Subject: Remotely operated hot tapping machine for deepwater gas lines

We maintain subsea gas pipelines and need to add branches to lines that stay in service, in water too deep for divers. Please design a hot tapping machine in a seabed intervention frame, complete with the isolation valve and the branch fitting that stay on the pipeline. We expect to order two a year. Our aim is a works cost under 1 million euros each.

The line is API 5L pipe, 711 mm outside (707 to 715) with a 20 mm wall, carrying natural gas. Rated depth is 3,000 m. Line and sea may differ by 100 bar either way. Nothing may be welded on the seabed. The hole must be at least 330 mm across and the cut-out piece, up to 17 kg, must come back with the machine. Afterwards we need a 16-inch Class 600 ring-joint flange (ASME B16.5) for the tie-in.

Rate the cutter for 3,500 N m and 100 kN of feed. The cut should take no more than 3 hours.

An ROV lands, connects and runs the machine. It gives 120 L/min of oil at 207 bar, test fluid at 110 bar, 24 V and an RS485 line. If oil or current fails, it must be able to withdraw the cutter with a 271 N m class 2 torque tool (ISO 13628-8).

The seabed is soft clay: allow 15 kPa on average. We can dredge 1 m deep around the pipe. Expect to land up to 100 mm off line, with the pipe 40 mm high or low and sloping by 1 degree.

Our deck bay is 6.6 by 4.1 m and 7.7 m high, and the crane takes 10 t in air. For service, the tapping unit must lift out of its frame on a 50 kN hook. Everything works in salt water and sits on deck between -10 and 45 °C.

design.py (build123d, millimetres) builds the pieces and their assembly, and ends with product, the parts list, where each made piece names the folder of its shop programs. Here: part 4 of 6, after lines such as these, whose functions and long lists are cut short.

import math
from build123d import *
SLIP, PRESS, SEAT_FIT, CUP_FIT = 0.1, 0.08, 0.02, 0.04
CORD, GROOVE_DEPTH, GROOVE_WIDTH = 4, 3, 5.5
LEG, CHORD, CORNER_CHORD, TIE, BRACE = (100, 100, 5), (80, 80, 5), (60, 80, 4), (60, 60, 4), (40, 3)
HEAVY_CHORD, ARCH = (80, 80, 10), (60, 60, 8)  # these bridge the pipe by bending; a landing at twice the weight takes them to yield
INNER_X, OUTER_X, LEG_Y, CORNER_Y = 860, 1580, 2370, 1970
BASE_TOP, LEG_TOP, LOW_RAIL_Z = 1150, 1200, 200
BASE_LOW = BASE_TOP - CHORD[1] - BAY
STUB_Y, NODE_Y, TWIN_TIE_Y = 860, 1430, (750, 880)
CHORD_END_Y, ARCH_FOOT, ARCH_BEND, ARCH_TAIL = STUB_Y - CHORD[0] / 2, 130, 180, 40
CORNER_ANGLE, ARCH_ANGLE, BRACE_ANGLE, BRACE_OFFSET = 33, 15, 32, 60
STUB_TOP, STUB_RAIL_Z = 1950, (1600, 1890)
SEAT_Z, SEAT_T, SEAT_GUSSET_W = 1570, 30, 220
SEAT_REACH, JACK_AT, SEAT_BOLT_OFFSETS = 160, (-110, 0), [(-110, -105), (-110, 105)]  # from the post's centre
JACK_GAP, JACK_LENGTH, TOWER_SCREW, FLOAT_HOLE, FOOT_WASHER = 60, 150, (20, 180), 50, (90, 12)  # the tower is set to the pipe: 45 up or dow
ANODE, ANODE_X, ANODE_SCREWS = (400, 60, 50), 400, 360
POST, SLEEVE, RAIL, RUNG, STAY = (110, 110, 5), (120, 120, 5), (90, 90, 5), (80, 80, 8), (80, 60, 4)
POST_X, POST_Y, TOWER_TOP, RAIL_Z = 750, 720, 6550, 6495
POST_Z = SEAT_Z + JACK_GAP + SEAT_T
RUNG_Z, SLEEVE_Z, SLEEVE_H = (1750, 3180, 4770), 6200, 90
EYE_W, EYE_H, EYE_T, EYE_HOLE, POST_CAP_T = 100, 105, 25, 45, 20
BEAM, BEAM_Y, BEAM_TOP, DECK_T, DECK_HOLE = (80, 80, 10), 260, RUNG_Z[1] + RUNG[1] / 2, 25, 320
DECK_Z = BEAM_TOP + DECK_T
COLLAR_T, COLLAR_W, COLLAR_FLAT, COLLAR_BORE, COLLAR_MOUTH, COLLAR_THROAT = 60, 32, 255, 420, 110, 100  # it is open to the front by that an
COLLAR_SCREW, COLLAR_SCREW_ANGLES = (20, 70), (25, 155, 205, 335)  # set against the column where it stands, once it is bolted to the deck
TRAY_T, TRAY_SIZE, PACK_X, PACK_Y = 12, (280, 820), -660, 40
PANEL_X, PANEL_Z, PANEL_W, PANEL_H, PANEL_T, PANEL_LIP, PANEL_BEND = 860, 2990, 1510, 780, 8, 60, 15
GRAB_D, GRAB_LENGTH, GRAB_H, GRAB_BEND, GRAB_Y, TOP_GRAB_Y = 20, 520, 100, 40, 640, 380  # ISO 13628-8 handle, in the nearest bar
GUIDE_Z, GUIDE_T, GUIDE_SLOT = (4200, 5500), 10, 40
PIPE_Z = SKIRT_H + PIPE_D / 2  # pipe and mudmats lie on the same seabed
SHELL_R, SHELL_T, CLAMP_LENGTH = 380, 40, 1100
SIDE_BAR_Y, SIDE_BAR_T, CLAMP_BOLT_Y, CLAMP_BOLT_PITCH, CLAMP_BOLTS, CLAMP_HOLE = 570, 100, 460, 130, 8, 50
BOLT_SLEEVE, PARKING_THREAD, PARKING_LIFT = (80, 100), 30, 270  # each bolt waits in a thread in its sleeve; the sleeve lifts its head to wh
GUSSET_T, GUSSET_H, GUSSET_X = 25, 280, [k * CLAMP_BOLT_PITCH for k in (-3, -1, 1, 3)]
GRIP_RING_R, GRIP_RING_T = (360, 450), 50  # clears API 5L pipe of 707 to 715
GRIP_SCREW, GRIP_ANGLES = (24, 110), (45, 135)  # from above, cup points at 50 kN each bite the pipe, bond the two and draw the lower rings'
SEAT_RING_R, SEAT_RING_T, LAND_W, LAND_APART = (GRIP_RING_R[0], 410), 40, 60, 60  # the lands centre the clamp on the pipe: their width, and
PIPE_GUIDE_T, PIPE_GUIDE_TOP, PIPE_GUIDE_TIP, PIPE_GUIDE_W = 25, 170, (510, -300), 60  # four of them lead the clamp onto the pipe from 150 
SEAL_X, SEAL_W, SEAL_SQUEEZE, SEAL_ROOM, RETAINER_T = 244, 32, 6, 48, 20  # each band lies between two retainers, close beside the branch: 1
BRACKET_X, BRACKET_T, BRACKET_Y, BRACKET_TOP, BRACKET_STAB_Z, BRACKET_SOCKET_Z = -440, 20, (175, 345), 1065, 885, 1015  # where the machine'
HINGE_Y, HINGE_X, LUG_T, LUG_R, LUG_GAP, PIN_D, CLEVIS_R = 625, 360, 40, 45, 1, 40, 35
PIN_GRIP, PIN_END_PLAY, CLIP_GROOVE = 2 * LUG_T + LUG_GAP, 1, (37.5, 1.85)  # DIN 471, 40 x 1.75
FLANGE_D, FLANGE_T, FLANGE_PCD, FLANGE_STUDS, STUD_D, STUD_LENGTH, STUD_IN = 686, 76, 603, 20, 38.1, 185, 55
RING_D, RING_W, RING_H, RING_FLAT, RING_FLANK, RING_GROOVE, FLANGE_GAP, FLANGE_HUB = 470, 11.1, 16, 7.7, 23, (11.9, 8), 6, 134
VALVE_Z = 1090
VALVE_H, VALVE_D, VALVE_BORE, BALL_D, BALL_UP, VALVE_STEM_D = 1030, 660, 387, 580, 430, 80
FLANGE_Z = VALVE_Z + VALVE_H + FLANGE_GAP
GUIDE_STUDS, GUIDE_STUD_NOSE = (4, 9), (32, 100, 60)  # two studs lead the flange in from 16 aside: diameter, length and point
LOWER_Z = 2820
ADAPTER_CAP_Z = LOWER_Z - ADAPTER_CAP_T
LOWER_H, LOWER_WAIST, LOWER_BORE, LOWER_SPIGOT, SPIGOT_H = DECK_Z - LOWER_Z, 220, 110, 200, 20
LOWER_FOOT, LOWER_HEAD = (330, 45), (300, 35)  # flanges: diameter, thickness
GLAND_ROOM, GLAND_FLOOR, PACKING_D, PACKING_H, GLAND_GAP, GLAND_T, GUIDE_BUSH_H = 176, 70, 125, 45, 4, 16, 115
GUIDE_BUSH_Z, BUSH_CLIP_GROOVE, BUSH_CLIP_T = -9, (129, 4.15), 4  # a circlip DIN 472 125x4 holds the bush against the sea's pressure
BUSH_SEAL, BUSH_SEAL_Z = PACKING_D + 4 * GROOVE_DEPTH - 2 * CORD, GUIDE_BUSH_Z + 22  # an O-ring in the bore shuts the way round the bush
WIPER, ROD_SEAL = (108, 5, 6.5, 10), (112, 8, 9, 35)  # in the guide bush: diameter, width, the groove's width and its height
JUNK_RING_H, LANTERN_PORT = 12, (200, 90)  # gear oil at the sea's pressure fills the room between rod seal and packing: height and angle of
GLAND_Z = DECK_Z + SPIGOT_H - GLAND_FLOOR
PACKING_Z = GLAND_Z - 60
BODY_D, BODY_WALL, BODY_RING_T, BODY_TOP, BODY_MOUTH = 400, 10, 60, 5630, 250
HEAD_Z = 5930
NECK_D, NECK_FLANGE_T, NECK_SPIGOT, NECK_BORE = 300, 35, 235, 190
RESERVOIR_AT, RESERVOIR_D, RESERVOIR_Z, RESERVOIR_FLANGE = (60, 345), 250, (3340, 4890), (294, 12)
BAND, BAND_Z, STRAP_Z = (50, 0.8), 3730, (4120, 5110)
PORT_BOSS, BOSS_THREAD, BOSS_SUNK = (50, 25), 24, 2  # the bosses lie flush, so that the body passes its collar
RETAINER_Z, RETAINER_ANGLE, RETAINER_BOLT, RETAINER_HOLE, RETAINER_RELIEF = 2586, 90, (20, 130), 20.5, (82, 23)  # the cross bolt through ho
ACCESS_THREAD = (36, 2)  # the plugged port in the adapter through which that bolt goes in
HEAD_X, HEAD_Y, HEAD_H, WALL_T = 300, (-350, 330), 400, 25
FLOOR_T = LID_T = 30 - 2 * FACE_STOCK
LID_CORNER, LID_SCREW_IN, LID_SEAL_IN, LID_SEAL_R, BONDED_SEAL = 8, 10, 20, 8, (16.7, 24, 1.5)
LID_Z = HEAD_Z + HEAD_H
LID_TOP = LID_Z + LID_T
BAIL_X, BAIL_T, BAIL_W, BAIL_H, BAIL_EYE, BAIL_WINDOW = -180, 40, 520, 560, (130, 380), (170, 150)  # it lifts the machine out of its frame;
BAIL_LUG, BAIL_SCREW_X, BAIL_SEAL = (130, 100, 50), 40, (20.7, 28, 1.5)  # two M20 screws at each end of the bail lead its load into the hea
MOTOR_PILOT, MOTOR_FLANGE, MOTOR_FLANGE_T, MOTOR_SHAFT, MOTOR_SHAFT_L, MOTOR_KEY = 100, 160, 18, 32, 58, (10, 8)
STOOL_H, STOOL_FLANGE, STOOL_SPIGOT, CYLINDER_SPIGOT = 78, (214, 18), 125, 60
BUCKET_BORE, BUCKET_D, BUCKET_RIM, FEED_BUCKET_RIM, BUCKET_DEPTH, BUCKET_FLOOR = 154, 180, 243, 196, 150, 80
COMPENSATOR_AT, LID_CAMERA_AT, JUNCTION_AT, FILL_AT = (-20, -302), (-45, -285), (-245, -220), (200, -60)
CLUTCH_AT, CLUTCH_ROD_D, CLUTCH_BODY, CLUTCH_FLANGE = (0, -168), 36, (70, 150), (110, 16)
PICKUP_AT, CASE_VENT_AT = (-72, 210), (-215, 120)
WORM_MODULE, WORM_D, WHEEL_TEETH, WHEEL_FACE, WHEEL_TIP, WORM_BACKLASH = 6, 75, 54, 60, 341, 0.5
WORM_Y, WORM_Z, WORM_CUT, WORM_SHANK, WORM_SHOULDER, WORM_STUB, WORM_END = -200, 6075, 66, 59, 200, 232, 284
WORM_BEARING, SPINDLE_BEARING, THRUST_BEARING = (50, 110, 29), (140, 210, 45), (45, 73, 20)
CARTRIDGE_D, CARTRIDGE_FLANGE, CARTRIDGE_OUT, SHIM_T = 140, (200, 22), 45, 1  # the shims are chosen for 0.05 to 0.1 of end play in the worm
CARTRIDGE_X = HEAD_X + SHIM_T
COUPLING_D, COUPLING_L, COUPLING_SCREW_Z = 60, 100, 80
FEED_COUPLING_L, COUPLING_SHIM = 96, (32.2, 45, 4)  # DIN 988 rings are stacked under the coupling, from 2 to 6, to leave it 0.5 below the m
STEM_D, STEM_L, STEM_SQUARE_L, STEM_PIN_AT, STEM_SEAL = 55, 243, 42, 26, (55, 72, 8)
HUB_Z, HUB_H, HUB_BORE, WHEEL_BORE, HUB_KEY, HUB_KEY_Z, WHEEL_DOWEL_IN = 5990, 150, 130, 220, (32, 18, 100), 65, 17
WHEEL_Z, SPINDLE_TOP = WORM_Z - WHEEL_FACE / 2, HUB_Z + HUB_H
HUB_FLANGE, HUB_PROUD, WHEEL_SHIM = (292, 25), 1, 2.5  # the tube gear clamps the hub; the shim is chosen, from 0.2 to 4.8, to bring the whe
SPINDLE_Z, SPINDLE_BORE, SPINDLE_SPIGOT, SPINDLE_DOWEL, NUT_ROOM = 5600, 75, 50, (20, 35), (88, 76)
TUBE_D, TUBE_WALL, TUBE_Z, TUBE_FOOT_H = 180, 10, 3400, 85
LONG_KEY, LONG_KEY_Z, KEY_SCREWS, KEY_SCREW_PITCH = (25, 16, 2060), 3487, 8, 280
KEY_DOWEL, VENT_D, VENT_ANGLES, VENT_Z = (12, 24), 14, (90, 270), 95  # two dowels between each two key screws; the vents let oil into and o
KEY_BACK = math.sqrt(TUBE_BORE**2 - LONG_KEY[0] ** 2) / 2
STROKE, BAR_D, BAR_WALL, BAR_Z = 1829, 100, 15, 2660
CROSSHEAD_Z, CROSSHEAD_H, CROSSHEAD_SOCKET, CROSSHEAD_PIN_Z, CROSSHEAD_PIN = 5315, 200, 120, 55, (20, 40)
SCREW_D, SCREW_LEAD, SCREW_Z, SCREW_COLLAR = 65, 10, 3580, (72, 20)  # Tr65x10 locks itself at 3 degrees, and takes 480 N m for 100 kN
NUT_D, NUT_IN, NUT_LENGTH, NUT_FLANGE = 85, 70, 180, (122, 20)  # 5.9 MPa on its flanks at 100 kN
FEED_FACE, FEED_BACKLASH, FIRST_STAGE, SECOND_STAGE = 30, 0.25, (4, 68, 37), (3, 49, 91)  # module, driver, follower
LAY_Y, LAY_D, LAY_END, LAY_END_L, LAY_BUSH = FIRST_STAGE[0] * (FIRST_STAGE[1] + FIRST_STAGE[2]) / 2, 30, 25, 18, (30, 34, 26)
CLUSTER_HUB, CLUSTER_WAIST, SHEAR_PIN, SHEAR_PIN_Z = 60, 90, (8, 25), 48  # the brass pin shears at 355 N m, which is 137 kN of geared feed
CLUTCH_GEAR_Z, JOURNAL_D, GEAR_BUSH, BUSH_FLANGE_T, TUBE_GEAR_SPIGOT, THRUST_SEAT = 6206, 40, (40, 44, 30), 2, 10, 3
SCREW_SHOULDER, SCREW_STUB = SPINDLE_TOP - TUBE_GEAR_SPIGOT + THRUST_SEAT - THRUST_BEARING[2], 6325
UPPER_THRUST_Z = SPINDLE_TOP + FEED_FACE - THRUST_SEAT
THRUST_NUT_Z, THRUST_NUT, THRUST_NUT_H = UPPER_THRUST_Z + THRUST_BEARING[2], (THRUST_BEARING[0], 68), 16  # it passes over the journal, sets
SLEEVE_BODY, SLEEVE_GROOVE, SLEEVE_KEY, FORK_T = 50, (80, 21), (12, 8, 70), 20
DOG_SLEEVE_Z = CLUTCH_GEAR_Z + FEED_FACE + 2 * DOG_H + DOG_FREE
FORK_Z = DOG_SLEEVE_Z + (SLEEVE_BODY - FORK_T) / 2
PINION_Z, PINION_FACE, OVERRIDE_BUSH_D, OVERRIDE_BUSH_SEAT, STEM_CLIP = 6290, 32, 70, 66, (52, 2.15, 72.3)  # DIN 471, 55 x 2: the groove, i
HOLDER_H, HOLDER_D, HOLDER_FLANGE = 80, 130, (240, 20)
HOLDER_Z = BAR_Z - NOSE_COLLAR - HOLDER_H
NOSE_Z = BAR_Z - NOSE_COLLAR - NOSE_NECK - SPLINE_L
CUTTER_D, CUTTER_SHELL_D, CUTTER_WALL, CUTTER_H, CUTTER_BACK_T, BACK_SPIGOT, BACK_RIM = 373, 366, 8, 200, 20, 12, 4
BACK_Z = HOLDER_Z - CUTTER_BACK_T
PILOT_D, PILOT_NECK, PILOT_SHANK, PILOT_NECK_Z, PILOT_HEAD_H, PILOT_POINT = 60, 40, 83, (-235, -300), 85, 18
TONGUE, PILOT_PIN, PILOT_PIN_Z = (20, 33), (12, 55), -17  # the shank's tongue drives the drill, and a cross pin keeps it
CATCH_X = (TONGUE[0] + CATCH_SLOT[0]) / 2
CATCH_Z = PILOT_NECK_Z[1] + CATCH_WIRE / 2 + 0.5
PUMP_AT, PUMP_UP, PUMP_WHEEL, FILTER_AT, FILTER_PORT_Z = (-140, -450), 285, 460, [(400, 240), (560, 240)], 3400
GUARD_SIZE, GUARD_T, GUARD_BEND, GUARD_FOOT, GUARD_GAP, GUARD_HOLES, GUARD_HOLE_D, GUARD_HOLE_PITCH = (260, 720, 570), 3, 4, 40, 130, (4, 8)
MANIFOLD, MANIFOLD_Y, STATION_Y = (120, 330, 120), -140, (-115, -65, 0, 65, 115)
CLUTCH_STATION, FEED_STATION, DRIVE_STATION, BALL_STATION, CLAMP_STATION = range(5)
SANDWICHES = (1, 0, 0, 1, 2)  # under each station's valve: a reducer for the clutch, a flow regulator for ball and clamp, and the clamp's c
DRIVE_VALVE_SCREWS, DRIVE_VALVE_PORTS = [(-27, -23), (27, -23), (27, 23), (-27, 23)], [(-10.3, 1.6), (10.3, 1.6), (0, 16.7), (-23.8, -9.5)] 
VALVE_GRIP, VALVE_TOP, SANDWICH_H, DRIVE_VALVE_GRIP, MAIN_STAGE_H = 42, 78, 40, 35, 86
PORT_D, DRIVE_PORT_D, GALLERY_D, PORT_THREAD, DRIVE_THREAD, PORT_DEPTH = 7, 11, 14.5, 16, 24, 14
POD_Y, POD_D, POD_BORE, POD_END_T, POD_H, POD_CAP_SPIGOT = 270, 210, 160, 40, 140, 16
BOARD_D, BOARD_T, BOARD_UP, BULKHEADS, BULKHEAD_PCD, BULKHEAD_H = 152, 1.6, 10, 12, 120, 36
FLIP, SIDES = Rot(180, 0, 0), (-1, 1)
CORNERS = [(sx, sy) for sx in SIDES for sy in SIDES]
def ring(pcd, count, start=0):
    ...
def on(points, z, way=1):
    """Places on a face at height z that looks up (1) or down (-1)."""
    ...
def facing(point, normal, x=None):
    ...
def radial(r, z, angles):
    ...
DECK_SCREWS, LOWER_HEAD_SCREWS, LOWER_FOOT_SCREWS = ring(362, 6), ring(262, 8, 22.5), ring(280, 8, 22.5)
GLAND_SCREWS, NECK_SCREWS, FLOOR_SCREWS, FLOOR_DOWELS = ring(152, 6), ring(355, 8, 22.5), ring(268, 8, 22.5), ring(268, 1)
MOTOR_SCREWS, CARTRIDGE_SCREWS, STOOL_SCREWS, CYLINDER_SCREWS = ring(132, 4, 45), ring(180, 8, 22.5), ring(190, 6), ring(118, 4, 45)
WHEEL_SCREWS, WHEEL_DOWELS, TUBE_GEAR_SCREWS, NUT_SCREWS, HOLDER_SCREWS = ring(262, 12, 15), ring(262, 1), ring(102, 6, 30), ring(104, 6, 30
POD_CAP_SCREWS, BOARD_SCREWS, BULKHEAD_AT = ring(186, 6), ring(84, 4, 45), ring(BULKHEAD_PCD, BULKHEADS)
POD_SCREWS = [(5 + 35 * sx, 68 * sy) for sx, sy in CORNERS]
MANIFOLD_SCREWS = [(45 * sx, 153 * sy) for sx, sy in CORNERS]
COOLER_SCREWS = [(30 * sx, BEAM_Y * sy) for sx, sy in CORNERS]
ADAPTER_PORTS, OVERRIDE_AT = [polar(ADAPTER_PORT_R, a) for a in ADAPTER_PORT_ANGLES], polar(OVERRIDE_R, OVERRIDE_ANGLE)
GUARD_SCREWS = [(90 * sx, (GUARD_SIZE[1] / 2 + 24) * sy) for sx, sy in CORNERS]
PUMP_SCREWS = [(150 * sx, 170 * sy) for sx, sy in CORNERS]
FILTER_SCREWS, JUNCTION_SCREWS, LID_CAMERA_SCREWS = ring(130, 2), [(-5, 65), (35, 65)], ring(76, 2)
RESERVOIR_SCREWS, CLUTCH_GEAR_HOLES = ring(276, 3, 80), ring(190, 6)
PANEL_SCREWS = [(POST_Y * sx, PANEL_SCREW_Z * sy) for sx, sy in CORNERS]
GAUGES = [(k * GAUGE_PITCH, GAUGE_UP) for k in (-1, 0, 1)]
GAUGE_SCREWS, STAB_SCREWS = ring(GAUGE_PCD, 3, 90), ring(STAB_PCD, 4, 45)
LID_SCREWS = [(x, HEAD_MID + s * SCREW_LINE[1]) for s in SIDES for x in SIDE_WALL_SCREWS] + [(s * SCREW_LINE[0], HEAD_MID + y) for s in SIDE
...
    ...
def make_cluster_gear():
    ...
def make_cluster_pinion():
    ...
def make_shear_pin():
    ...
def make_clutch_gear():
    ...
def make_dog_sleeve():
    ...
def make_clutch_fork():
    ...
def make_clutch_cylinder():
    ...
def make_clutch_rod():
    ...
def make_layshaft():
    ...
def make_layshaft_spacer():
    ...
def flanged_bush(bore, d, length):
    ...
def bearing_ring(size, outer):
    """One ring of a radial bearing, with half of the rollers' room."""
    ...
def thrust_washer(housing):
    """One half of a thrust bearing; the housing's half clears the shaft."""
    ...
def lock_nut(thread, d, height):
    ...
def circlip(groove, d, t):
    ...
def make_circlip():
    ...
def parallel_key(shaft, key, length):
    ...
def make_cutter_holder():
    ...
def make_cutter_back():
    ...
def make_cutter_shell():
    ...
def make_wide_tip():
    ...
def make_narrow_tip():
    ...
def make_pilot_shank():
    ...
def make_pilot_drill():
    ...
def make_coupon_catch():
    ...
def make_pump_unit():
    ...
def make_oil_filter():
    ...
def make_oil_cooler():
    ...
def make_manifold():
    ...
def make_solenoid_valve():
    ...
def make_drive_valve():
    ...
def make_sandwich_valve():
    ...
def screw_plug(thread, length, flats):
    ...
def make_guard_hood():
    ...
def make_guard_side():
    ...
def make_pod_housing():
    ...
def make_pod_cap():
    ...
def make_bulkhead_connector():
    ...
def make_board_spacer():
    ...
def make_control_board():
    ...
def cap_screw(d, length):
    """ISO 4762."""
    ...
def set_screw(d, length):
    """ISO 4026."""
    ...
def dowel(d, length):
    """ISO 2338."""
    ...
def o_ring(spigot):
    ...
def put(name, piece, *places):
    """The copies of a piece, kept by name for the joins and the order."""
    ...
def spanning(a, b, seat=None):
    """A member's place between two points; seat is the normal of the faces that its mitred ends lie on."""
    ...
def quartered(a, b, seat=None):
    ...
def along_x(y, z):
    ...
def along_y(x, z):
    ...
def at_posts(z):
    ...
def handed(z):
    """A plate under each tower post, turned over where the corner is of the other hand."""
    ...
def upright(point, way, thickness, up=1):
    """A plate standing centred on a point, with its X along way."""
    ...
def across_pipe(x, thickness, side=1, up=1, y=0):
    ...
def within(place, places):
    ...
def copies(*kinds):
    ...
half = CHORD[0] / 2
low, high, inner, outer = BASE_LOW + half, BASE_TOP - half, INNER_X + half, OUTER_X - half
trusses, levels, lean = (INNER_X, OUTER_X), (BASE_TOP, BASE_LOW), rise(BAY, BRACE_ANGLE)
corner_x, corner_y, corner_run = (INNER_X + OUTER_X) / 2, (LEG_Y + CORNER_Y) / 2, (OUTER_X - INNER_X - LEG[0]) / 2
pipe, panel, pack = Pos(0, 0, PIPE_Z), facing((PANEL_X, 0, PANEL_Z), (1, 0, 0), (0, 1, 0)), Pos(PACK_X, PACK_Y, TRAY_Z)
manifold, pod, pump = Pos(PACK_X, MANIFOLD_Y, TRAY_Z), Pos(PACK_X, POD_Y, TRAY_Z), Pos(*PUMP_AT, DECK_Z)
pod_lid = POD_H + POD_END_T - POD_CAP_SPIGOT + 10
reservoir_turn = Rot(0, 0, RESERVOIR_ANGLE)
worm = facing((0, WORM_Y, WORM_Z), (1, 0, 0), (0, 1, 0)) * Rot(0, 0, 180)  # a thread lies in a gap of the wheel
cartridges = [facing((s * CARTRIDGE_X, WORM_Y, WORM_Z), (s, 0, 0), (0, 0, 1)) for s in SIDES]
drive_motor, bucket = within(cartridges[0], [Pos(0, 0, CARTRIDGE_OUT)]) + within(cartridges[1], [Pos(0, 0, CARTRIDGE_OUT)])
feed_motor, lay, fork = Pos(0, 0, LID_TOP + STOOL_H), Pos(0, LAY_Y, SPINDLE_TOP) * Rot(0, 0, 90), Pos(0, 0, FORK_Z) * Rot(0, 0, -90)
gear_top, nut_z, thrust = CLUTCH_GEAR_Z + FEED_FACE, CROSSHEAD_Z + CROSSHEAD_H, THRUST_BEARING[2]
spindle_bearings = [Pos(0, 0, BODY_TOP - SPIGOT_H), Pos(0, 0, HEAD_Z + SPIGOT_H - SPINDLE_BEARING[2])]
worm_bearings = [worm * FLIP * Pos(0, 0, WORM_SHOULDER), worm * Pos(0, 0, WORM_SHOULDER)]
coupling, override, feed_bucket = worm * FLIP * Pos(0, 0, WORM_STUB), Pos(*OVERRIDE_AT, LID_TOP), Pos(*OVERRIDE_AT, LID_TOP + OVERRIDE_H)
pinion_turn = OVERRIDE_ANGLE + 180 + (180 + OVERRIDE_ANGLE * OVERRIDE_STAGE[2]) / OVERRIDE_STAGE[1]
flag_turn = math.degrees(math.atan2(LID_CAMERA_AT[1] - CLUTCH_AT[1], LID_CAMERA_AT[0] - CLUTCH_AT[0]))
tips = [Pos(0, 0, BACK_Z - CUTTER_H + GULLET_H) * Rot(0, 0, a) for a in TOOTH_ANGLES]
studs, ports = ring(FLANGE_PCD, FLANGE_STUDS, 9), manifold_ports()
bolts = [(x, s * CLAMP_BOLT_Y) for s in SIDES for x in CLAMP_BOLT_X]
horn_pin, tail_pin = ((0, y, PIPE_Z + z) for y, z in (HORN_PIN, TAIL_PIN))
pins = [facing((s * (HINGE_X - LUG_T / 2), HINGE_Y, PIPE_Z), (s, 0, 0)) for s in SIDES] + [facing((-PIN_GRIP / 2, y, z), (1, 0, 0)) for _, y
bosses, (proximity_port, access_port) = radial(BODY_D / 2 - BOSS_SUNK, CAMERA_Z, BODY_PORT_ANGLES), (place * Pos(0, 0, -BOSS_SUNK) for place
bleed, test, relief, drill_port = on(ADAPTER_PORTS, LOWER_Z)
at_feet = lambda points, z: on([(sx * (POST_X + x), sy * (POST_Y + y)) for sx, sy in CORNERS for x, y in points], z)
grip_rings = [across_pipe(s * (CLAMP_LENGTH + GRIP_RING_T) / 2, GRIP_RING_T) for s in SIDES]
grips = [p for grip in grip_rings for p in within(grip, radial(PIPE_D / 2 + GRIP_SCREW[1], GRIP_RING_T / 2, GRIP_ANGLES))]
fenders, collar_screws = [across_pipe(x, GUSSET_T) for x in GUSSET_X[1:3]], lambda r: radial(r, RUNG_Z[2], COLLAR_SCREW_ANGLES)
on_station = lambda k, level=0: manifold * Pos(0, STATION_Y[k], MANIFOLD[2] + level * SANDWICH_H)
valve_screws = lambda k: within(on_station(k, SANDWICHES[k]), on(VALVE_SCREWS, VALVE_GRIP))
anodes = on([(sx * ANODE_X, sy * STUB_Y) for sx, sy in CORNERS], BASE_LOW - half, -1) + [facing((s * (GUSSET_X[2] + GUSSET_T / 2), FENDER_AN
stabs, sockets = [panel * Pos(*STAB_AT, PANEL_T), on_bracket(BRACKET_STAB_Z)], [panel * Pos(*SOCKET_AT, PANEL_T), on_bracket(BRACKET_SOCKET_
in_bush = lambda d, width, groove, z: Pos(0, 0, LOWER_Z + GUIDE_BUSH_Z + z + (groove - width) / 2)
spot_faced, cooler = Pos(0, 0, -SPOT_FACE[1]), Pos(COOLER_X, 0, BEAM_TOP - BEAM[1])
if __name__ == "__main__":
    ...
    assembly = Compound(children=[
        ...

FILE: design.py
        *put("Inner top chord", make_inner_top_chord(), *(along_y(s * INNER_X, BASE_TOP) for s in SIDES)),  # Inner top chord
        *put("Outer top chord", make_outer_top_chord(), *(along_y(s * OUTER_X, BASE_TOP) for s in SIDES)),  # Outer top chord

        *put("Inner bottom chord", make_inner_bottom_chord(), *quartered((INNER_X, CHORD_END_Y, BASE_LOW), (INNER_X, LEG_Y - LEG[1] / 2, BASE_LOW))),  # Inner bottom chord
        *put("Outer bottom chord", make_outer_bottom_chord(), *quartered((OUTER_X, CHORD_END_Y, BASE_LOW), (OUTER_X, CORNER_Y - LEG[1] / 2, BASE_LOW))),  # Outer bottom chord
        *put("End rail", make_end_rail(), *(along_x(s * LEG_Y, z) for z in (LOW_RAIL_Z, BASE_TOP) for s in SIDES)),  # End rail
        *put("Cross beam", make_cross_beam(), *(along_x(s * STUB_Y, BASE_LOW) for s in SIDES)),  # Cross beam
        *put("Corner chord", make_corner_chord(), *(p for z in levels[::-1] for p in quartered((corner_x - corner_run, corner_y + rise(corner_run, CORNER_ANGLE), z), (corner_x + corner_run, corner_y - rise(corner_run, CORNER_ANGLE), z), (1, 0, 0)))),  # Corner chord
        *put("Arch strut", make_arch_strut(), *(upright((sx * x, sy * (STUB_Y - post[0] / 2), low + ARCH[1] / 2), (0, -sy, 0), 0) for x, post in zip(trusses, (HEAVY_CHORD, TIE)) for sx, sy in CORNERS)),  # Arch strut
        *put("Inner upright", make_inner_upright(), *quartered((INNER_X, STUB_Y, low), (INNER_X, STUB_Y, high))),  # Inner upright
        *put("Square tie", make_square_tie(), *quartered((inner, STUB_Y, BASE_LOW), (outer, STUB_Y, BASE_LOW)), *quartered((OUTER_X, STUB_Y, low), (OUTER_X, STUB_Y, high))),  # Square tie
        *put("Square tie", make_square_tie(), *(p for y in TWIN_TIE_Y for p in quartered((inner, y, BASE_TOP), (outer, y, BASE_TOP)))),  # Square tie
        *put("Round tie", make_round_tie(), *quartered((inner, NODE_Y, BASE_LOW), (outer, NODE_Y, BASE_LOW))),  # Round tie
        *put("Round tie", make_round_tie(), *(p for x, y in ((INNER_X, NODE_Y), (OUTER_X, NODE_Y), (INNER_X, CORNER_Y), (corner_x, corner_y)) for p in quartered((x, y, low), (x, y, high)))),  # Round tie
        *put("Round tie", make_round_tie(), *quartered((inner, NODE_Y, BASE_TOP), (outer, NODE_Y, BASE_TOP))),  # Round tie
        *put("Brace", make_brace(), *quartered((outer, NODE_Y - BRACE_OFFSET, BASE_LOW), (inner, NODE_Y - BRACE_OFFSET - lean, BASE_LOW), (1, 0, 0))),  # Brace
        *put("Brace", make_brace(), *(p for x in trusses for s in SIDES for p in quartered((x, NODE_Y + s * BRACE_OFFSET, high), (x, NODE_Y + s * (BRACE_OFFSET + lean), low), (0, 0, 1)))),  # Brace
        *put("Brace", make_brace(), *(p for s in SIDES for p in quartered((inner, NODE_Y + s * BRACE_OFFSET, BASE_TOP), (outer, NODE_Y + s * (BRACE_OFFSET + lean), BASE_TOP), (1, 0, 0)))),  # Brace
        *put("Stub post", make_stub_post(), *quartered((INNER_X, STUB_Y, BASE_TOP + half), (INNER_X, STUB_Y, STUB_TOP))),  # Stub post
        *put("Stub rail", make_stub_rail(), *(along_y(s * INNER_X, z) for z in STUB_RAIL_Z for s in SIDES)),  # Stub rail
        *put("Seat gusset", make_seat_gusset(), *(upright((sx * INNER_X, sy * (STUB_Y - half), BASE_TOP + half), (0, -sy, 0), SEAT_T) for sx, sy in CORNERS)),  # Seat gusset
        *put("Tower seat", make_tower_seat(), *handed(SEAT_Z - SEAT_T)),  # Tower seat
        *put("Anode", make_anode(), *anodes),  # Anode
        *put("Anode screw", cap_screw(8, 16), *(p for anode in anodes for p in within(anode, on(ring(ANODE_SCREWS, 2), 6)))),  # Anode screw

        *put("Tower foot", make_tower_foot(), *handed(SEAT_Z + JACK_GAP)),  # Tower foot
        *put("Jack screw", hexagon_bolt(36, JACK_LENGTH), *at_feet([JACK_AT], SEAT_Z + JACK_LENGTH)),  # Jack screw
        *put("Foot washer", make_foot_washer(), *at_feet(SEAT_BOLT_OFFSETS, POST_Z)),  # Foot washer
        *put("Tower screw", hexagon_bolt(*TOWER_SCREW), *at_feet(SEAT_BOLT_OFFSETS, POST_Z + FOOT_WASHER[1])),  # Tower screw
        *put("Tower post", make_tower_post(), *at_posts((POST_Z + TOWER_TOP) / 2)),  # Tower post
        *put("Post sleeve", make_post_sleeve(), *at_posts(SLEEVE_Z)),  # Post sleeve
        *put("Post cap", make_post_cap(), *at_posts(TOWER_TOP)),  # Post cap
        *put("Lifting eye", make_lifting_eye(), *(upright((sx * POST_X, sy * POST_Y, TOWER_TOP + POST_CAP_T), (sx, sy, 0), EYE_T) for sx, sy in CORNERS)),  # Lifting eye
        *put("Long top rail", make_long_top_rail(), *(along_x(s * POST_Y, RAIL_Z) for s in SIDES)),  # Long top rail
        *put("Short top rail", make_short_top_rail(), *(along_y(s * POST_X, RAIL_Z) for s in SIDES)),  # Short top rail
        *put("Rung", make_rung(), *(along_y(s * POST_X, z) for z in RUNG_Z for s in SIDES)),  # Rung
        *put("Deck beam", make_deck_beam(), *(along_x(s * BEAM_Y, RUNG_Z[1]) for s in SIDES)),  # Deck beam
        *put("Deck", make_deck(), Pos(0, 0, BEAM_TOP)),  # Deck
        *put("Tray", make_tray(), Pos(PACK_X, PACK_Y, BEAM_TOP)),  # Tray
        *put("Column stay", make_column_stay(), *(spanning((s * COLLAR_FLAT, 0, RUNG_Z[2]), (s * (POST_X - RUNG[0] / 2), 0, RUNG_Z[2])) for s in SIDES)),  # Column stay
        *put("Column collar", make_column_collar(), Pos(0, 0, RUNG_Z[2] - COLLAR_T / 2)),  # Column collar
        *put("Collar screw", hexagon_bolt(*COLLAR_SCREW), *collar_screws(BODY_D / 2 + COLLAR_SCREW[1])),  # Collar screw
        *put("Collar nut", hexagon_nut(COLLAR_SCREW[0], 30, 18), *collar_screws(COLLAR_BORE / 2 + COLLAR_W)),  # Collar nut
        *put("Hose guide", make_hose_guide(), *(Pos(0, 0, z) for z in GUIDE_Z)),  # Hose guide
        *put("Hose cushion", make_hose_cushion(), *(Pos(0, 0, z) for z in GUIDE_Z)),  # Hose cushion
        *put("Panel boss", make_panel_boss(), *within(panel, on(PANEL_SCREWS, POST_X + POST[0] / 2 - PANEL_X))),  # Panel boss
        *put("ROV panel", make_rov_panel(), panel),  # ROV panel
        *put("Panel screw", cap_screw(12, 25), *within(panel, on(PANEL_SCREWS, PANEL_T))),  # Panel screw
        *put("Grab bar", make_grab_bar(), *(panel * Pos(s * GRAB_Y, -40, PANEL_T) * Rot(0, 0, 90) for s in SIDES)),  # Grab bar
        *put("Top grab bar", make_grab_bar(), facing((POST_X, TOP_GRAB_Y, RAIL_Z - RAIL[1] / 2), (0, 0, -1), (0, 1, 0))),  # Top grab bar
        *put("Pressure gauge", make_pressure_gauge(), *within(panel, on(GAUGES, PANEL_T))),  # Pressure gauge
        *put("Gauge screw", cap_screw(6, 12), *within(panel, on([p for at in GAUGES for p in shifted(GAUGE_SCREWS, at)], PANEL_T + 6))),  # Gauge screw
        *put("Stab receptacle", make_stab_receptacle(), *stabs),  # Stab receptacle
        *put("Stab screw", cap_screw(8, 20), *(p for stab in stabs for p in within(stab, on(STAB_SCREWS, 12)))),  # Stab screw
        *put("ROV socket", make_rov_socket(), *sockets),  # ROV socket
        *put("Socket nut", make_socket_nut(), *(p * Pos(0, 0, -t) * FLIP for p, t in zip(sockets, (PANEL_T, BRACKET_T)))),  # Socket nut

        *put("Pipeline", make_pipeline(), pipe),  # Pipeline
        *put("Upper shell", make_upper_shell(), pipe),  # Upper shell
        *put("Lower shell", make_lower_shell(), pipe * FLIP),  # Lower shell
        *put("Upper side bar", make_side_bar(), pipe, pipe * Rot(0, 0, 180)),  # Upper side bar
        *put("Lower side bar", make_side_bar(), pipe * FLIP, pipe * FLIP * Rot(0, 0, 180)),  # Lower side bar
        *put("Grip ring", make_grip_ring(), *grip_rings),  # Grip ring
        *put("Seat ring", make_seat_ring(), *(across_pipe(s * (CLAMP_LENGTH + SEAT_RING_T) / 2, SEAT_RING_T, up=-1) for s in SIDES)),  # Seat ring
        *put("Pipe guide", make_pipe_guide(), *(across_pipe(sx * (CLAMP_LENGTH / 2 + GRIP_RING_T + PIPE_GUIDE_T / 2), PIPE_GUIDE_T, sy) for sx, sy in CORNERS)),  # Pipe guide
        *put("Grip screw", hexagon_bolt(*GRIP_SCREW), *grips),  # Grip screw
        *put("Clamp gusset", make_clamp_gusset(), *(across_pipe(x, GUSSET_T, s, up) for up in (1, -1) for s in SIDES for x in (GUSSET_X[::3] if up == s == 1 else GUSSET_X))),  # Clamp gusset
        *put("Fender", make_fender(), *fenders),  # Fender
        *put("Branch nozzle", make_branch_nozzle(), pipe),  # Branch nozzle
        *put("Stab bracket", make_stab_bracket(), across_pipe(BRACKET_X, BRACKET_T)),  # Stab bracket
        *put("Stab plug", make_stab_plug(), stabs[1]),  # Stab plug
        *put("Sensor plug", make_sensor_plug(), sockets[1]),  # Sensor plug
        *put("Hinge lug", make_hinge_lug(), *(across_pipe(s * x, LUG_T, up=up, y=HINGE_Y) for x, up in ((HINGE_X, 1), (HINGE_X + LUG_T + LUG_GAP, -1)) for s in SIDES)),  # Hinge lug
        *put("Cylinder horn", make_cylinder_horn(), across_pipe(0, LUG_T)),  # Cylinder horn
        *put("Cylinder tail", make_cylinder_tail(), across_pipe(0, LUG_T)),  # Cylinder tail
        *put("Clamp pin", make_clamp_pin(), *pins),  # Clamp pin
        *put("Pin clip", make_circlip(), *(p * Pos(0, 0, PIN_GRIP + PIN_END_PLAY + 0.05) for p in pins)),  # Pin clip
        *put("Clamp cylinder", make_clamp_cylinder(), Pos(*horn_pin)),  # Clamp cylinder
        *put("Clamp cylinder rod", make_clamp_cylinder_rod(), Pos(*tail_pin)),  # Clamp cylinder rod
        *put("Clamp seal", make_clamp_seal(), pipe, pipe * FLIP),  # Clamp seal
        *put("Seal retainer", make_seal_retainer(), *(across_pipe(s * SEAL_X + e * (SEAL_ROOM + RETAINER_T) / 2, RETAINER_T, up=up) for up in (1, -1) for s, e in CORNERS)),  # Seal retainer
        *put("Bolt sleeve", make_bolt_sleeve(), *on(bolts, PIPE_Z + SIDE_BAR_T)),  # Bolt sleeve
        *put("Clamp bolt", make_clamp_bolt(), *on(bolts, PIPE_Z + SIDE_BAR_T + BOLT_SLEEVE[1])),  # Clamp bolt
        *put("Clamp nut", make_clamp_nut(), *on(bolts, PIPE_Z - SIDE_BAR_T, -1)),  # Clamp nut
        *put("Nut cage", make_nut_cage(), *on(bolts, PIPE_Z - SIDE_BAR_T, -1)),  # Nut cage
        *put("Valve body", make_valve_body(), Pos(0, 0, VALVE_Z)),  # Valve body
        *put("Valve ball", make_valve_ball(), Pos(0, 0, VALVE_Z + BALL_UP)),  # Valve ball
        *put("Ring gasket", make_ring_gasket(), Pos(0, 0, FLANGE_Z - FLANGE_GAP / 2)),  # Ring gasket
        *put("Flange stud", make_flange_stud(), *on([at for k, at in enumerate(studs) if k not in GUIDE_STUDS], VALVE_Z + VALVE_H - STUD_IN)),  # Flange stud
        *put("Guide stud", make_guide_stud(), *on([studs[k] for k in GUIDE_STUDS], VALVE_Z + VALVE_H - STUD_IN)),  # Guide stud
        *put("Flange nut", make_flange_nut(), *on(studs, FLANGE_Z + FLANGE_T)),  # Flange nut

        *put("Adapter flange", make_adapter_flange(), Pos(0, 0, FLANGE_Z)),  # Adapter flange
        *put("Adapter pipe", make_adapter_pipe(), Pos(0, 0, FLANGE_Z + FLANGE_HUB)),  # Adapter pipe
        *put("Adapter cap", make_adapter_cap(), Pos(0, 0, ADAPTER_CAP_Z)),  # Adapter cap
        *put("Adapter screw", cap_screw(20, 70), *on(LOWER_FOOT_SCREWS, LOWER_Z + LOWER_FOOT[1])),  # Adapter screw
        *put("Bleed valve", make_bleed_valve(), bleed),  # Bleed valve
        *put("Test valve", make_test_valve(), test),  # Test valve
        *put("Relief valve", make_relief_valve(), relief),  # Relief valve
        *put("Barrier valve", make_barrier_valve(), radial(LOWER_WAIST / 2, LOWER_Z + LANTERN_PORT[0], LANTERN_PORT[1:])[0] * spot_faced),  # Barrier valve
        *put("Vent valve", make_vent_valve(), Pos(*CASE_VENT_AT, LID_TOP)),  # Vent valve
        *put("Port boss", make_port_boss(), *bosses),  # Port boss
        *put("Proximity switch", make_proximity_switch(), proximity_port),  # Proximity switch
        *put("Access plug", screw_plug(ACCESS_THREAD[0], 22, 36), access_port),  # Access plug
        *put("Lower body", make_lower_body(), Pos(0, 0, LOWER_Z)),  # Lower body
        *put("Lower body seal", o_ring(LOWER_SPIGOT), Pos(0, 0, LOWER_Z - SPIGOT_H / 2), Pos(0, 0, DECK_Z + SPIGOT_H / 2)),  # Lower body seal
        *put("Lower body screw", cap_screw(16, 60), *on(LOWER_HEAD_SCREWS, DECK_Z - LOWER_HEAD[1], -1)),  # Lower body screw
        *put("Guide bush", make_guide_bush(), Pos(0, 0, LOWER_Z + GUIDE_BUSH_Z)),  # Guide bush
        *put("Bush seal", o_ring(BUSH_SEAL), Pos(0, 0, LOWER_Z + BUSH_SEAL_Z)),  # Bush seal
        *put("Wiper", bar_seal(*WIPER), in_bush(*WIPER)),  # Wiper
        *put("Rod seal", bar_seal(*ROD_SEAL), in_bush(*ROD_SEAL)),  # Rod seal
        *put("Bush clip", make_bush_clip(), Pos(0, 0, LOWER_Z + GUIDE_BUSH_Z - BUSH_CLIP_GROOVE[1])),  # Bush clip
        *put("Junk ring", make_junk_ring(), Pos(0, 0, PACKING_Z - JUNK_RING_H)),  # Junk ring
        *put("Packing", make_packing(), Pos(0, 0, PACKING_Z)),  # Packing
        *put("Gland", make_gland(), Pos(0, 0, GLAND_Z + GLAND_GAP)),  # Gland
        *put("Gland screw", cap_screw(10, 35), *on(GLAND_SCREWS, GLAND_Z + GLAND_GAP + GLAND_T)),  # Gland screw
        *put("Body foot ring", make_body_foot_ring(), Pos(0, 0, DECK_Z)),  # Body foot ring
        *put("Deck screw", cap_screw(16, 50), *on(DECK_SCREWS, BEAM_TOP, -1)),  # Deck screw
        *put("Body tube", make_body_tube(), Pos(0, 0, DECK_Z + BODY_RING_T)),  # Body tube
        *put("Body top ring", make_body_top_ring(), Pos(0, 0, BODY_TOP)),  # Body top ring
        *put("Bar camera", make_bar_camera(), bosses[0]),  # Bar camera
        *put("Drain plug", screw_plug(BOSS_THREAD, 24, 32), bosses[2]),  # Drain plug
        *put("Neck", make_neck(), Pos(0, 0, BODY_TOP)),  # Neck
        *put("Body seal", o_ring(BODY_MOUTH), Pos(0, 0, BODY_TOP - SPIGOT_H / 2)),  # Body seal
        *put("Neck seal", o_ring(NECK_SPIGOT), Pos(0, 0, HEAD_Z + SPIGOT_H / 2)),  # Neck seal
        *put("Neck screw", cap_screw(16, 60), *on(NECK_SCREWS, BODY_TOP + NECK_FLANGE_T)),  # Neck screw
        *put("Reservoir", make_reservoir(), Pos(*RESERVOIR_AT, RUNG_Z[2] + COLLAR_T / 2)),  # Reservoir
        *put("Reservoir screw", cap_screw(8, 25), *on(shifted(RESERVOIR_SCREWS, RESERVOIR_AT), RUNG_Z[2] + COLLAR_T / 2 + RESERVOIR_FLANGE[1])),  # Reservoir screw
        *put("Reservoir saddle", make_reservoir_saddle(), Pos(0, 0, BAND_Z - 10) * reservoir_turn),  # Reservoir saddle
        *put("Reservoir band", make_reservoir_band(), Pos(0, 0, BAND_Z) * reservoir_turn),  # Reservoir band
        *put("Column strap", make_column_strap(), *(Pos(0, 0, z - BAND[0] / 2) for z in STRAP_Z)),  # Column strap

        *put("Head floor", make_head_floor(), Pos(0, 0, HEAD_Z)),  # Head floor
        *put("Floor screw", cap_screw(16, 55), *on(FLOOR_SCREWS, HEAD_Z + FLOOR_T + BONDED_SEAL[2])),  # Floor screw
        *put("Floor screw seal", sleeve(*BONDED_SEAL), *on(FLOOR_SCREWS, HEAD_Z + FLOOR_T)),  # Floor screw seal
        *put("Floor dowel", dowel(8, 30), *on(FLOOR_DOWELS, HEAD_Z - 16)),  # Floor dowel
        *put("Head side wall", make_head_side_wall(), *(facing((0, y - s * WALL_T, HEAD_Z), (0, s, 0), (-s, 0, 0)) for s, y in zip(SIDES, HEAD_Y))),  # Head side wall
        *put("Head end wall", make_head_end_wall(), facing((HEAD_X - WALL_T, 0, HEAD_Z), (1, 0, 0), (0, 1, 0))),  # Head end wall
        *put("Head motor wall", make_head_motor_wall(), facing((-HEAD_X, 0, HEAD_Z), (1, 0, 0), (0, 1, 0))),  # Head motor wall
        *put("Lid seal", make_lid_seal(), Pos(0, 0, LID_Z + GROOVE_DEPTH - CORD / 2)),  # Lid seal
        *put("Head lid", make_head_lid(), Pos(0, 0, LID_Z)),  # Head lid
        *put("Lid screw", cap_screw(8, 45), *on(LID_SCREWS, LID_TOP)),  # Lid screw
        *put("Lid dowel", dowel(10, 40), *on(LID_DOWELS, HEAD_Z + HEAD_H - 18)),  # Lid dowel
        *put("Lifting bail", make_lifting_bail(), facing((BAIL_X, 0, LID_TOP), (1, 0, 0), (0, 1, 0))),  # Lifting bail
        *put("Bail cheek", make_bail_cheek(), facing((BAIL_X + BAIL_T, 0, LID_TOP + BAIL_EYE[1]), (1, 0, 0))),  # Bail cheek
        *put("Bail lug", make_bail_lug(), *(upright((*at, LID_Z), (1, 0, 0), BAIL_LUG[2]) for at in BAIL_LUGS)),  # Bail lug
        *put("Bail screw", cap_screw(20, 60), *on(BAIL_SCREWS, LID_TOP + BAIL_SEAL[2])),  # Bail screw
        *put("Bail screw seal", sleeve(*BAIL_SEAL), *on(BAIL_SCREWS, LID_TOP)),  # Bail screw seal
        *put("Compensator", make_compensator(), Pos(*COMPENSATOR_AT, HEAD_Z)),  # Compensator
        *put("Junction box", make_junction_box(), Pos(*JUNCTION_AT, LID_TOP)),  # Junction box
        *put("Clutch camera", make_clutch_camera(), Pos(*LID_CAMERA_AT, LID_TOP)),  # Clutch camera
        *put("Bracket screw", cap_screw(8, 25), *on(shifted(JUNCTION_SCREWS, JUNCTION_AT) + shifted(LID_CAMERA_SCREWS, LID_CAMERA_AT), LID_TOP + 14)),  # Bracket screw
        *put("Speed pickup", make_speed_pickup(), Pos(*PICKUP_AT, LID_TOP)),  # Speed pickup

        *put("Worm", make_worm(), worm),  # Worm
        *put("Worm bearing cone", bearing_ring(WORM_BEARING, False), *worm_bearings),  # Worm bearing cone
        *put("Worm bearing cup", bearing_ring(WORM_BEARING, True), *worm_bearings),  # Worm bearing cup
        *put("Bearing cartridge", make_bearing_cartridge(), *cartridges),  # Bearing cartridge
        *put("Cartridge seal", o_ring(CARTRIDGE_D), *(c * Pos(0, 0, -WALL_T / 2) for c in cartridges)),  # Cartridge seal
        *put("Cartridge shim", make_cartridge_shim(), *(c * Pos(0, 0, -SHIM_T) for c in cartridges)),  # Cartridge shim
        *put("Cartridge screw", cap_screw(8, 35), *(p for c in cartridges for p in within(c, on(CARTRIDGE_SCREWS, CARTRIDGE_FLANGE[1])))),  # Cartridge screw
        *put("Coupling", make_coupling(), coupling),  # Coupling
        *put("Coupling screw", set_screw(8, 12), *within(coupling, radial((MOTOR_SHAFT - 0.04) / 2 + 12, COUPLING_SCREW_Z, [90]))),  # Coupling screw
        *put("Coupling key", parallel_key(MOTOR_SHAFT, MOTOR_KEY, 40), worm * Pos(0, 0, -(WORM_STUB + WORM_END) / 2)),  # Coupling key
        *put("Drive motor", make_drive_motor(), drive_motor),  # Drive motor
        *put("Drive motor shaft", make_drive_motor_shaft(), worm * FLIP * Pos(0, 0, CARTRIDGE_X + CARTRIDGE_OUT)),  # Drive motor shaft
        *put("Motor screw", cap_screw(12, 35), *(p for m in (drive_motor, feed_motor) for p in within(m, on(MOTOR_SCREWS, MOTOR_FLANGE_T)))),  # Motor screw
        *put("Override stem", make_override_stem(), worm * Pos(0, 0, WORM_STUB)),  # Override stem
        *put("Stem pin", dowel(10, 50), worm * facing((-25, 0, WORM_STUB + STEM_PIN_AT), (1, 0, 0))),  # Stem pin
        *put("Stem seal", sleeve(*STEM_SEAL), *(p * Pos(0, 0, -SPIGOT_H) for p in (bucket, feed_bucket))),  # Stem seal
        *put("Torque bucket", make_torque_bucket(), bucket),  # Torque bucket
        *put("Bucket seal", o_ring(MOTOR_PILOT), *(p * Pos(0, 0, -SPIGOT_H / 2) for p in (bucket, feed_bucket, override))),  # Bucket seal
        *put("Bucket screw", cap_screw(12, 100), *within(bucket, on(MOTOR_SCREWS, BUCKET_FLOOR))),  # Bucket screw
        *put("Override housing", make_override_housing(), override),  # Override housing
        *put("Override bush", make_override_bush(), override),  # Override bush
        *put("Override pinion", make_override_pinion(), Pos(*OVERRIDE_AT, PINION_Z) * Rot(0, 0, pinion_turn)),  # Override pinion
        *put("Stem clip", circlip(STEM_CLIP[0], 70, 2), override * Pos(0, 0, STEM_CLIP[2] + 0.05)),  # Stem clip
        *put("Feed bucket", make_feed_bucket(), feed_bucket),  # Feed bucket
        *put("Feed bucket screw", cap_screw(12, 200), *within(feed_bucket, on(MOTOR_SCREWS, BUCKET_FLOOR))),  # Feed bucket screw

        *put("Spindle", make_spindle(), Pos(0, 0, SPINDLE_Z)),  # Spindle
        *put("Spindle bearing cone", bearing_ring(SPINDLE_BEARING, False), *spindle_bearings),  # Spindle bearing cone
        *put("Spindle bearing cup", bearing_ring(SPINDLE_BEARING, True), *spindle_bearings),  # Spindle bearing cup
        *put("Spindle nut", lock_nut(SPINDLE_BEARING[0], 180, 22), Pos(0, 0, HEAD_Z + SPIGOT_H)),  # Spindle nut
        *put("Wheel hub", make_wheel_hub(), Pos(0, 0, HUB_Z)),  # Wheel hub
        *put("Hub key", parallel_key(HUB_BORE, HUB_KEY, HUB_KEY[2]), Pos(0, 0, HUB_Z + HUB_KEY_Z)),  # Hub key
        *put("Wheel shim", make_wheel_shim(), Pos(0, 0, WHEEL_Z - WHEEL_SHIM)),  # Wheel shim
        *put("Worm wheel", make_worm_wheel(), Pos(0, 0, WHEEL_Z)),  # Worm wheel
        *put("Wheel screw", cap_screw(12, 90), *on(WHEEL_SCREWS, WHEEL_Z + WHEEL_FACE)),  # Wheel screw
        *put("Wheel dowel", dowel(12, 40), *on(WHEEL_DOWELS, WHEEL_Z - WHEEL_SHIM - WHEEL_DOWEL_IN)),  # Wheel dowel
        *put("Tube gear", make_tube_gear(), Pos(0, 0, SPINDLE_TOP)),  # Tube gear

        *put("Tube gear screw", cap_screw(12, 50), *on(TUBE_GEAR_SCREWS, SPINDLE_TOP + FEED_FACE)),  # Tube gear screw
        *put("Screw bush", sleeve(THRUST_BEARING[0] + SLIP, THRUST_BEARING[0] + 5, FEED_FACE), Pos(0, 0, SPINDLE_TOP - TUBE_GEAR_SPIGOT / 2)),  # Screw bush
        *put("Drive tube", make_drive_tube(), Pos(0, 0, TUBE_Z)),  # Drive tube
        *put("Spindle screw", cap_screw(16, 30), *radial(TUBE_D / 2, SPINDLE_Z - SPINDLE_SPIGOT / 2, SPINDLE_SCREW_ANGLES)),  # Spindle screw
        *put("Spindle dowel", dowel(*SPINDLE_DOWEL), *radial(TUBE_D / 2 - SPINDLE_DOWEL[1], SPINDLE_Z - SPINDLE_SPIGOT / 2, SPINDLE_DOWEL_ANGLES)),  # Spindle dowel
        *put("Long key", make_long_key(), *(Rot(0, 0, a) * Pos(KEY_BACK - LONG_KEY[1] / 2, 0, LONG_KEY_Z) for a in (0, 180))),  # Long key
        *put("Key screw", cap_screw(10, 25), *(p for z in KEY_SCREW_Z for p in radial(TUBE_D / 2, LONG_KEY_Z + z, (0, 180)))),  # Key screw
        *put("Key dowel", dowel(*KEY_DOWEL), *(p for z in KEY_DOWEL_Z for p in radial(TUBE_D / 2 - KEY_DOWEL[1], LONG_KEY_Z + z, (0, 180)))),  # Key dowel
        *put("Tube foot", make_tube_foot(), Pos(0, 0, TUBE_Z)),  # Tube foot
        *put("Tube foot screw", cap_screw(16, 30), *radial(TUBE_D / 2, TUBE_Z + TUBE_FOOT_H / 2, FOOT_SCREW_ANGLES)),  # Tube foot screw

        *put("Boring bar", make_boring_bar(), Pos(0, 0, BAR_Z)),  # Boring bar
        *put("Bar nose", make_bar_nose(), Pos(0, 0, NOSE_Z)),  # Bar nose
        *put("Crosshead", make_crosshead(), Pos(0, 0, CROSSHEAD_Z)),  # Crosshead
        *put("Crosshead pin", dowel(*CROSSHEAD_PIN), *radial(BAR_D / 2 - BAR_WALL + 1, CROSSHEAD_Z + CROSSHEAD_PIN_Z, CROSSHEAD_PIN_ANGLES)),  # Crosshead pin
        *put("Feed nut", make_feed_nut(), Pos(0, 0, nut_z)),  # Feed nut
        *put("Feed nut screw", cap_screw(10, 40), *on(NUT_SCREWS, nut_z + NUT_FLANGE[1])),  # Feed nut screw
        *put("Cutter holder", make_cutter_holder(), Pos(0, 0, HOLDER_Z)),  # Cutter holder
        *put("Holder screw", cap_screw(16, 40), *on(HOLDER_SCREWS, HOLDER_Z + HOLDER_FLANGE[1])),  # Holder screw
        *put("Retainer bolt", cap_screw(*RETAINER_BOLT), *radial(HOLDER_D / 2, RETAINER_Z, [RETAINER_ANGLE])),  # Retainer bolt
        *put("Cutter back", make_cutter_back(), Pos(0, 0, BACK_Z)),  # Cutter back
        *put("Cutter shell", make_cutter_shell(), Pos(0, 0, BACK_Z - CUTTER_H)),  # Cutter shell
        *put("Wide tip", make_wide_tip(), *tips[::2]),  # Wide tip
        *put("Narrow tip", make_narrow_tip(), *tips[1::2]),  # Narrow tip
        *put("Pilot shank", make_pilot_shank(), Pos(0, 0, BACK_Z)),  # Pilot shank
        *put("Pilot drill", make_pilot_drill(), Pos(0, 0, BACK_Z + PILOT_NECK_Z[1])),  # Pilot drill
        *put("Pilot pin", dowel(*PILOT_PIN), *radial(-PILOT_PIN[1] / 2, BACK_Z + PILOT_NECK_Z[1] + PILOT_PIN_Z, [0])),  # Pilot pin
        *put("Coupon catch", make_coupon_catch(), *(Rot(0, 0, a) * Pos(CATCH_X, 0, BACK_Z + CATCH_Z) for a in (0, 180))),  # Coupon catch

        *put("Feed screw", make_feed_screw(), Pos(0, 0, SCREW_Z)),  # Feed screw
        *put("Thrust shaft washer", thrust_washer(False), Pos(0, 0, SCREW_SHOULDER), Pos(0, 0, UPPER_THRUST_Z + thrust / 2)),  # Thrust shaft washer
        *put("Thrust housing washer", thrust_washer(True), Pos(0, 0, SCREW_SHOULDER + thrust / 2), Pos(0, 0, UPPER_THRUST_Z)),  # Thrust housing washer
        *put("Thrust nut", lock_nut(*THRUST_NUT, THRUST_NUT_H), Pos(0, 0, THRUST_NUT_Z)),  # Thrust nut
        *put("Layshaft", make_layshaft(), Pos(0, LAY_Y, HEAD_Z + FLOOR_T)),  # Layshaft
        *put("Cluster gear", make_cluster_gear(), lay),  # Cluster gear
        *put("Cluster pinion", make_cluster_pinion(), lay),  # Cluster pinion
        *put("Shear pin", make_shear_pin(), *within(lay, radial(CLUSTER_WAIST / 2 - SHEAR_PIN[1], SHEAR_PIN_Z, [0]))),  # Shear pin
        *put("Cluster bush", flanged_bush(*LAY_BUSH), lay, Pos(0, LAY_Y, gear_top) * FLIP),  # Cluster bush
        *put("Layshaft spacer", make_layshaft_spacer(), Pos(0, LAY_Y, gear_top + BUSH_FLANGE_T + 0.5)),  # Layshaft spacer
        *put("Clutch gear", make_clutch_gear(), Pos(0, 0, CLUTCH_GEAR_Z) * Rot(0, 0, 90 - 8 * 360 / SECOND_STAGE[2])),  # Clutch gear
        *put("Clutch gear bush", flanged_bush(*GEAR_BUSH), Pos(0, 0, CLUTCH_GEAR_Z)),  # Clutch gear bush
        *put("Circlip", make_circlip(), Pos(0, 0, gear_top + 0.35)),  # Circlip
        *put("Sleeve key", parallel_key(JOURNAL_D, SLEEVE_KEY, SLEEVE_KEY[2]), *(Pos(0, 0, SCREW_STUB - 5 - SLEEVE_KEY[2] / 2) * Rot(0, 0, a) for a in (0, 180))),  # Sleeve key
        *put("Dog sleeve", make_dog_sleeve(), Pos(0, 0, DOG_SLEEVE_Z)),  # Dog sleeve
        *put("Clutch fork", make_clutch_fork(), fork),  # Clutch fork
        *put("Fork screw", cap_screw(16, 45), *on([CLUTCH_AT], FORK_Z, -1)),  # Fork screw
        *put("Clutch rod", make_clutch_rod(), Pos(*CLUTCH_AT, FORK_Z + FORK_T) * Rot(0, 0, flag_turn)),  # Clutch rod
        *put("Clutch cylinder", make_clutch_cylinder(), Pos(*CLUTCH_AT, LID_TOP)),  # Clutch cylinder
        *put("Cylinder screw", cap_screw(10, 30), *on(shifted(CYLINDER_SCREWS, CLUTCH_AT), LID_TOP + CLUTCH_FLANGE[1])),  # Cylinder screw
        *put("Coupling shim", sleeve(*COUPLING_SHIM), Pos(0, 0, SCREW_STUB)),  # Coupling shim
        *put("Feed coupling", make_feed_coupling(), Pos(0, 0, SCREW_STUB + COUPLING_SHIM[2])),  # Feed coupling
        *put("Motor stool", make_motor_stool(), Pos(0, 0, LID_TOP)),  # Motor stool
        *put("Stool seal", o_ring(STOOL_SPIGOT), Pos(0, 0, LID_TOP - SPIGOT_H / 2)),  # Stool seal
        *put("Stool screw", cap_screw(10, 30), *on(STOOL_SCREWS, LID_TOP + STOOL_FLANGE[1])),  # Stool screw
        *put("Feed motor", make_feed_motor(), feed_motor),  # Feed motor
        *put("Feed motor shaft", make_feed_motor_shaft(), feed_motor),  # Feed motor shaft

        *put("Pump unit", make_pump_unit(), pump),  # Pump unit
        *put("Pump screw", cap_screw(12, 35), *within(pump, on(PUMP_SCREWS, 16))),  # Pump screw
        *put("Oil filter", make_oil_filter(), *on(FILTER_AT, DECK_Z)),  # Oil filter
        *put("Filter screw", cap_screw(8, 25), *on([p for at in FILTER_AT for p in shifted(FILTER_SCREWS, at)], DECK_Z + 10)),  # Filter screw
        *put("Oil cooler", make_oil_cooler(), cooler),  # Oil cooler
        *put("Cooler screw", cap_screw(10, 16), *within(cooler, on(COOLER_SCREWS, -6, -1))),  # Cooler screw
        *put("Manifold", make_manifold(), manifold),  # Manifold
        *put("Manifold screw", cap_screw(8, 130), *within(manifold, on(MANIFOLD_SCREWS, MANIFOLD[2]))),  # Manifold screw
        *put("Solenoid valve", make_solenoid_valve(), on_station(FEED_STATION)),  # Solenoid valve
        *put("Drive valve", make_drive_valve(), on_station(DRIVE_STATION)),  # Drive valve
        *put("Actuator valve", make_solenoid_valve(), *(on_station(k, SANDWICHES[k]) for k in (BALL_STATION, CLAMP_STATION))),  # Actuator valve
        *put("Flow regulator", make_sandwich_valve(), *(on_station(k, SANDWICHES[k] - 1) for k in (BALL_STATION, CLAMP_STATION))),  # Flow regulator
        *put("Counterbalance valve", make_sandwich_valve(), on_station(CLAMP_STATION)),  # Counterbalance valve
        *put("Reducing valve", make_sandwich_valve(), on_station(CLUTCH_STATION)),  # Reducing valve
        *put("Clutch valve", make_solenoid_valve(), on_station(CLUTCH_STATION, 1)),  # Clutch valve
        *put("Clutch valve screw", cap_screw(5, 90), *valve_screws(CLUTCH_STATION)),  # Clutch valve screw
        *put("Ball valve screw", cap_screw(5, 90), *valve_screws(BALL_STATION)),  # Ball valve screw
        *put("Clamp valve screw", cap_screw(5, 130), *valve_screws(CLAMP_STATION)),  # Clamp valve screw
        *put("Drive valve screw", cap_screw(6, 45), *within(on_station(DRIVE_STATION), on(DRIVE_VALVE_SCREWS, DRIVE_VALVE_GRIP))),  # Drive valve screw
        *put("Valve screw", cap_screw(5, 50), *valve_screws(FEED_STATION)),  # Valve screw
        *put("Port plug", screw_plug(PORT_THREAD, 12, 21), *(manifold * p * spot_faced for p, *_ in ports[2][:2]), Pos(*FILL_AT, LID_TOP)),  # Port plug
        *put("Pressure transmitter", make_pressure_transmitter(), *(manifold * p * spot_faced for p, *_ in ports[2][2:] + ports[3]), drill_port),  # Pressure transmitter
        *put("Guard hood", make_guard_hood(), pack),  # Guard hood
        *put("Guard side", make_guard_side(), *(pack * upright((s * (GUARD_SIZE[0] - GUARD_T) / 2, 0, 0), (0, 1, 0), GUARD_T) for s in SIDES)),  # Guard side
        *put("Guard screw", cap_screw(8, 12), *within(pack, on(GUARD_SCREWS, GUARD_T))),  # Guard screw
        *put("Pod housing", make_pod_housing(), pod),  # Pod housing
        *put("Pod screw", cap_screw(8, 25), *within(pod, on(POD_SCREWS, -TRAY_T, -1))),  # Pod screw
        *put("Pod cap", make_pod_cap(), pod * Pos(0, 0, POD_H)),  # Pod cap
        *put("Pod seal", o_ring(POD_BORE), pod * Pos(0, 0, POD_H - POD_CAP_SPIGOT / 2)),  # Pod seal
        *put("Pod cap screw", cap_screw(6, 45), *within(pod, on(POD_CAP_SCREWS, pod_lid))),  # Pod cap screw
        *put("Bulkhead connector", make_bulkhead_connector(), *within(pod, on(BULKHEAD_AT, pod_lid))),  # Bulkhead connector
        *put("Board spacer", make_board_spacer(), *within(pod, on(BOARD_SCREWS, POD_END_T))),  # Board spacer
        *put("Control board", make_control_board(), pod * Pos(0, 0, POD_END_T + BOARD_UP)),  # Control board
        *put("Board screw", cap_screw(3, 6), *within(pod, on(BOARD_SCREWS, POD_END_T + BOARD_UP + BOARD_T))),  # Board screw
    ])

    X, Y, Z, LEFT, FRONT, BELOW = (1, 0, 0), (0, 1, 0), (0, 0, 1), (-1, 0, 0), (0, -1, 0), (0, 0, -1)
    STEEL, ALLOY, CASE, BRONZE, ALUMINIUM = "structural steel S355", "alloy steel 42CrMo4", "case-hardening steel 16MnCr5", "phosphor bronze", "aluminium 6061-T6"
    YELLOW, ORANGE, RED, GREY, BLACK = "#cfae22 paint", "#de8a32 paint", "#b0221c paint", "#8c8c98 paint", "#1b1b20 paint"
    LATTICE = ("Leg", "Leg cap", "Inner top chord", "Outer top chord", "Inner bottom chord", "Outer bottom chord", "End rail", "Cross beam", "Corner chord", "Arch strut", "Inner upright", "Square tie", "Round tie", "Brace",
               "Stub post", "Stub rail", "Seat gusset", "Tower seat")
    MATS = ("Mudmat plate", "Mudmat skirt", "Mudmat rib")
    TOWER = ("Tower foot", "Tower post", "Post sleeve", "Post cap", "Lifting eye", "Long top rail", "Short top rail", "Rung", "Deck beam", "Deck", "Tray", "Column stay", "Column collar", "Hose guide", "Panel boss")
    gussets, retainers, ties, rods, braces = copies("Clamp gusset"), copies("Seal retainer"), copies("Square tie"), copies("Round tie"), copies("Brace")
    UPPER_HALF = ("Upper shell", "Upper side bar", "Grip ring", "Pipe guide", *gussets[:6], "Fender", "Bolt sleeve", "Branch nozzle", "Hinge lug-1", "Hinge lug-2", "Cylinder horn", "Stab bracket", *retainers[:4])
    LOWER_HALF = ("Lower shell", "Lower side bar", "Seat ring", *gussets[6:], "Nut cage", "Hinge lug-3", "Hinge lug-4", "Cylinder tail", *retainers[4:])
    SCREWS = {"M3x6": ("Board screw",), "M5x50": ("Valve screw",), "M5x90": ("Clutch valve screw", "Ball valve screw"), "M6x12": ("Gauge screw",), "M6x45": ("Pod cap screw", "Drive valve screw"),
              "M8x12": ("Guard screw",), "M8x16": ("Anode screw",), "M8x20": ("Stab screw",),
              "M8x25": ("Reservoir screw", "Bracket screw", "Filter screw", "Pod screw"), "M8x35": ("Cartridge screw",), "M8x45": ("Lid screw",), "M8x130": ("Manifold screw",), "M10x16": ("Cooler screw",), "M10x25": ("Key screw",),
              "M10x30": ("Cylinder screw", "Stool screw"), "M10x35": ("Gland screw",), "M10x40": ("Feed nut screw",), "M12x25": ("Panel screw",), "M12x35": ("Motor screw", "Pump screw"),
              "M12x50": ("Tube gear screw",), "M12x90": ("Wheel screw",), "M12x100": ("Bucket screw",), "M12x200": ("Feed bucket screw",), "M16x30": ("Tube foot screw", "Spindle screw"),
              "M16x40": ("Holder screw",), "M16x45": ("Fork screw",), "M16x50": ("Deck screw",), "M16x55": ("Floor screw",), "M16x60": ("Lower body screw", "Neck screw"), "M20x60": ("Bail screw",), "M20x70": ("Adapter screw",)}
    O_RINGS = {"Lower body seal": LOWER_SPIGOT, "Body seal": BODY_MOUTH, "Neck seal": NECK_SPIGOT, "Cartridge seal": CARTRIDGE_D, "Bucket seal": MOTOR_PILOT, "Stool seal": STOOL_SPIGOT, "Pod seal": POD_BORE, "Bush seal": BUSH_SEAL}
    DRIVE_MOTOR = "hydraulic gear motor 63 cm3, 207 bar, 190 N m, 2000 rpm, reversible with case drain port, encoder and flange O-ring"
    FEED_MOTOR = "hydraulic orbital motor 250 cm3, 610 N m with its cross-port relief valves at 170 bar, splined shaft 6x26x32, encoder and flange O-ring"
    LEAD_SCREW, VALVE = "lead screw Tr65x10 with long flange nut", "ball valve 16 in class 600, full bore, with hydraulic quarter-turn actuator 12000 N m and position sensor"
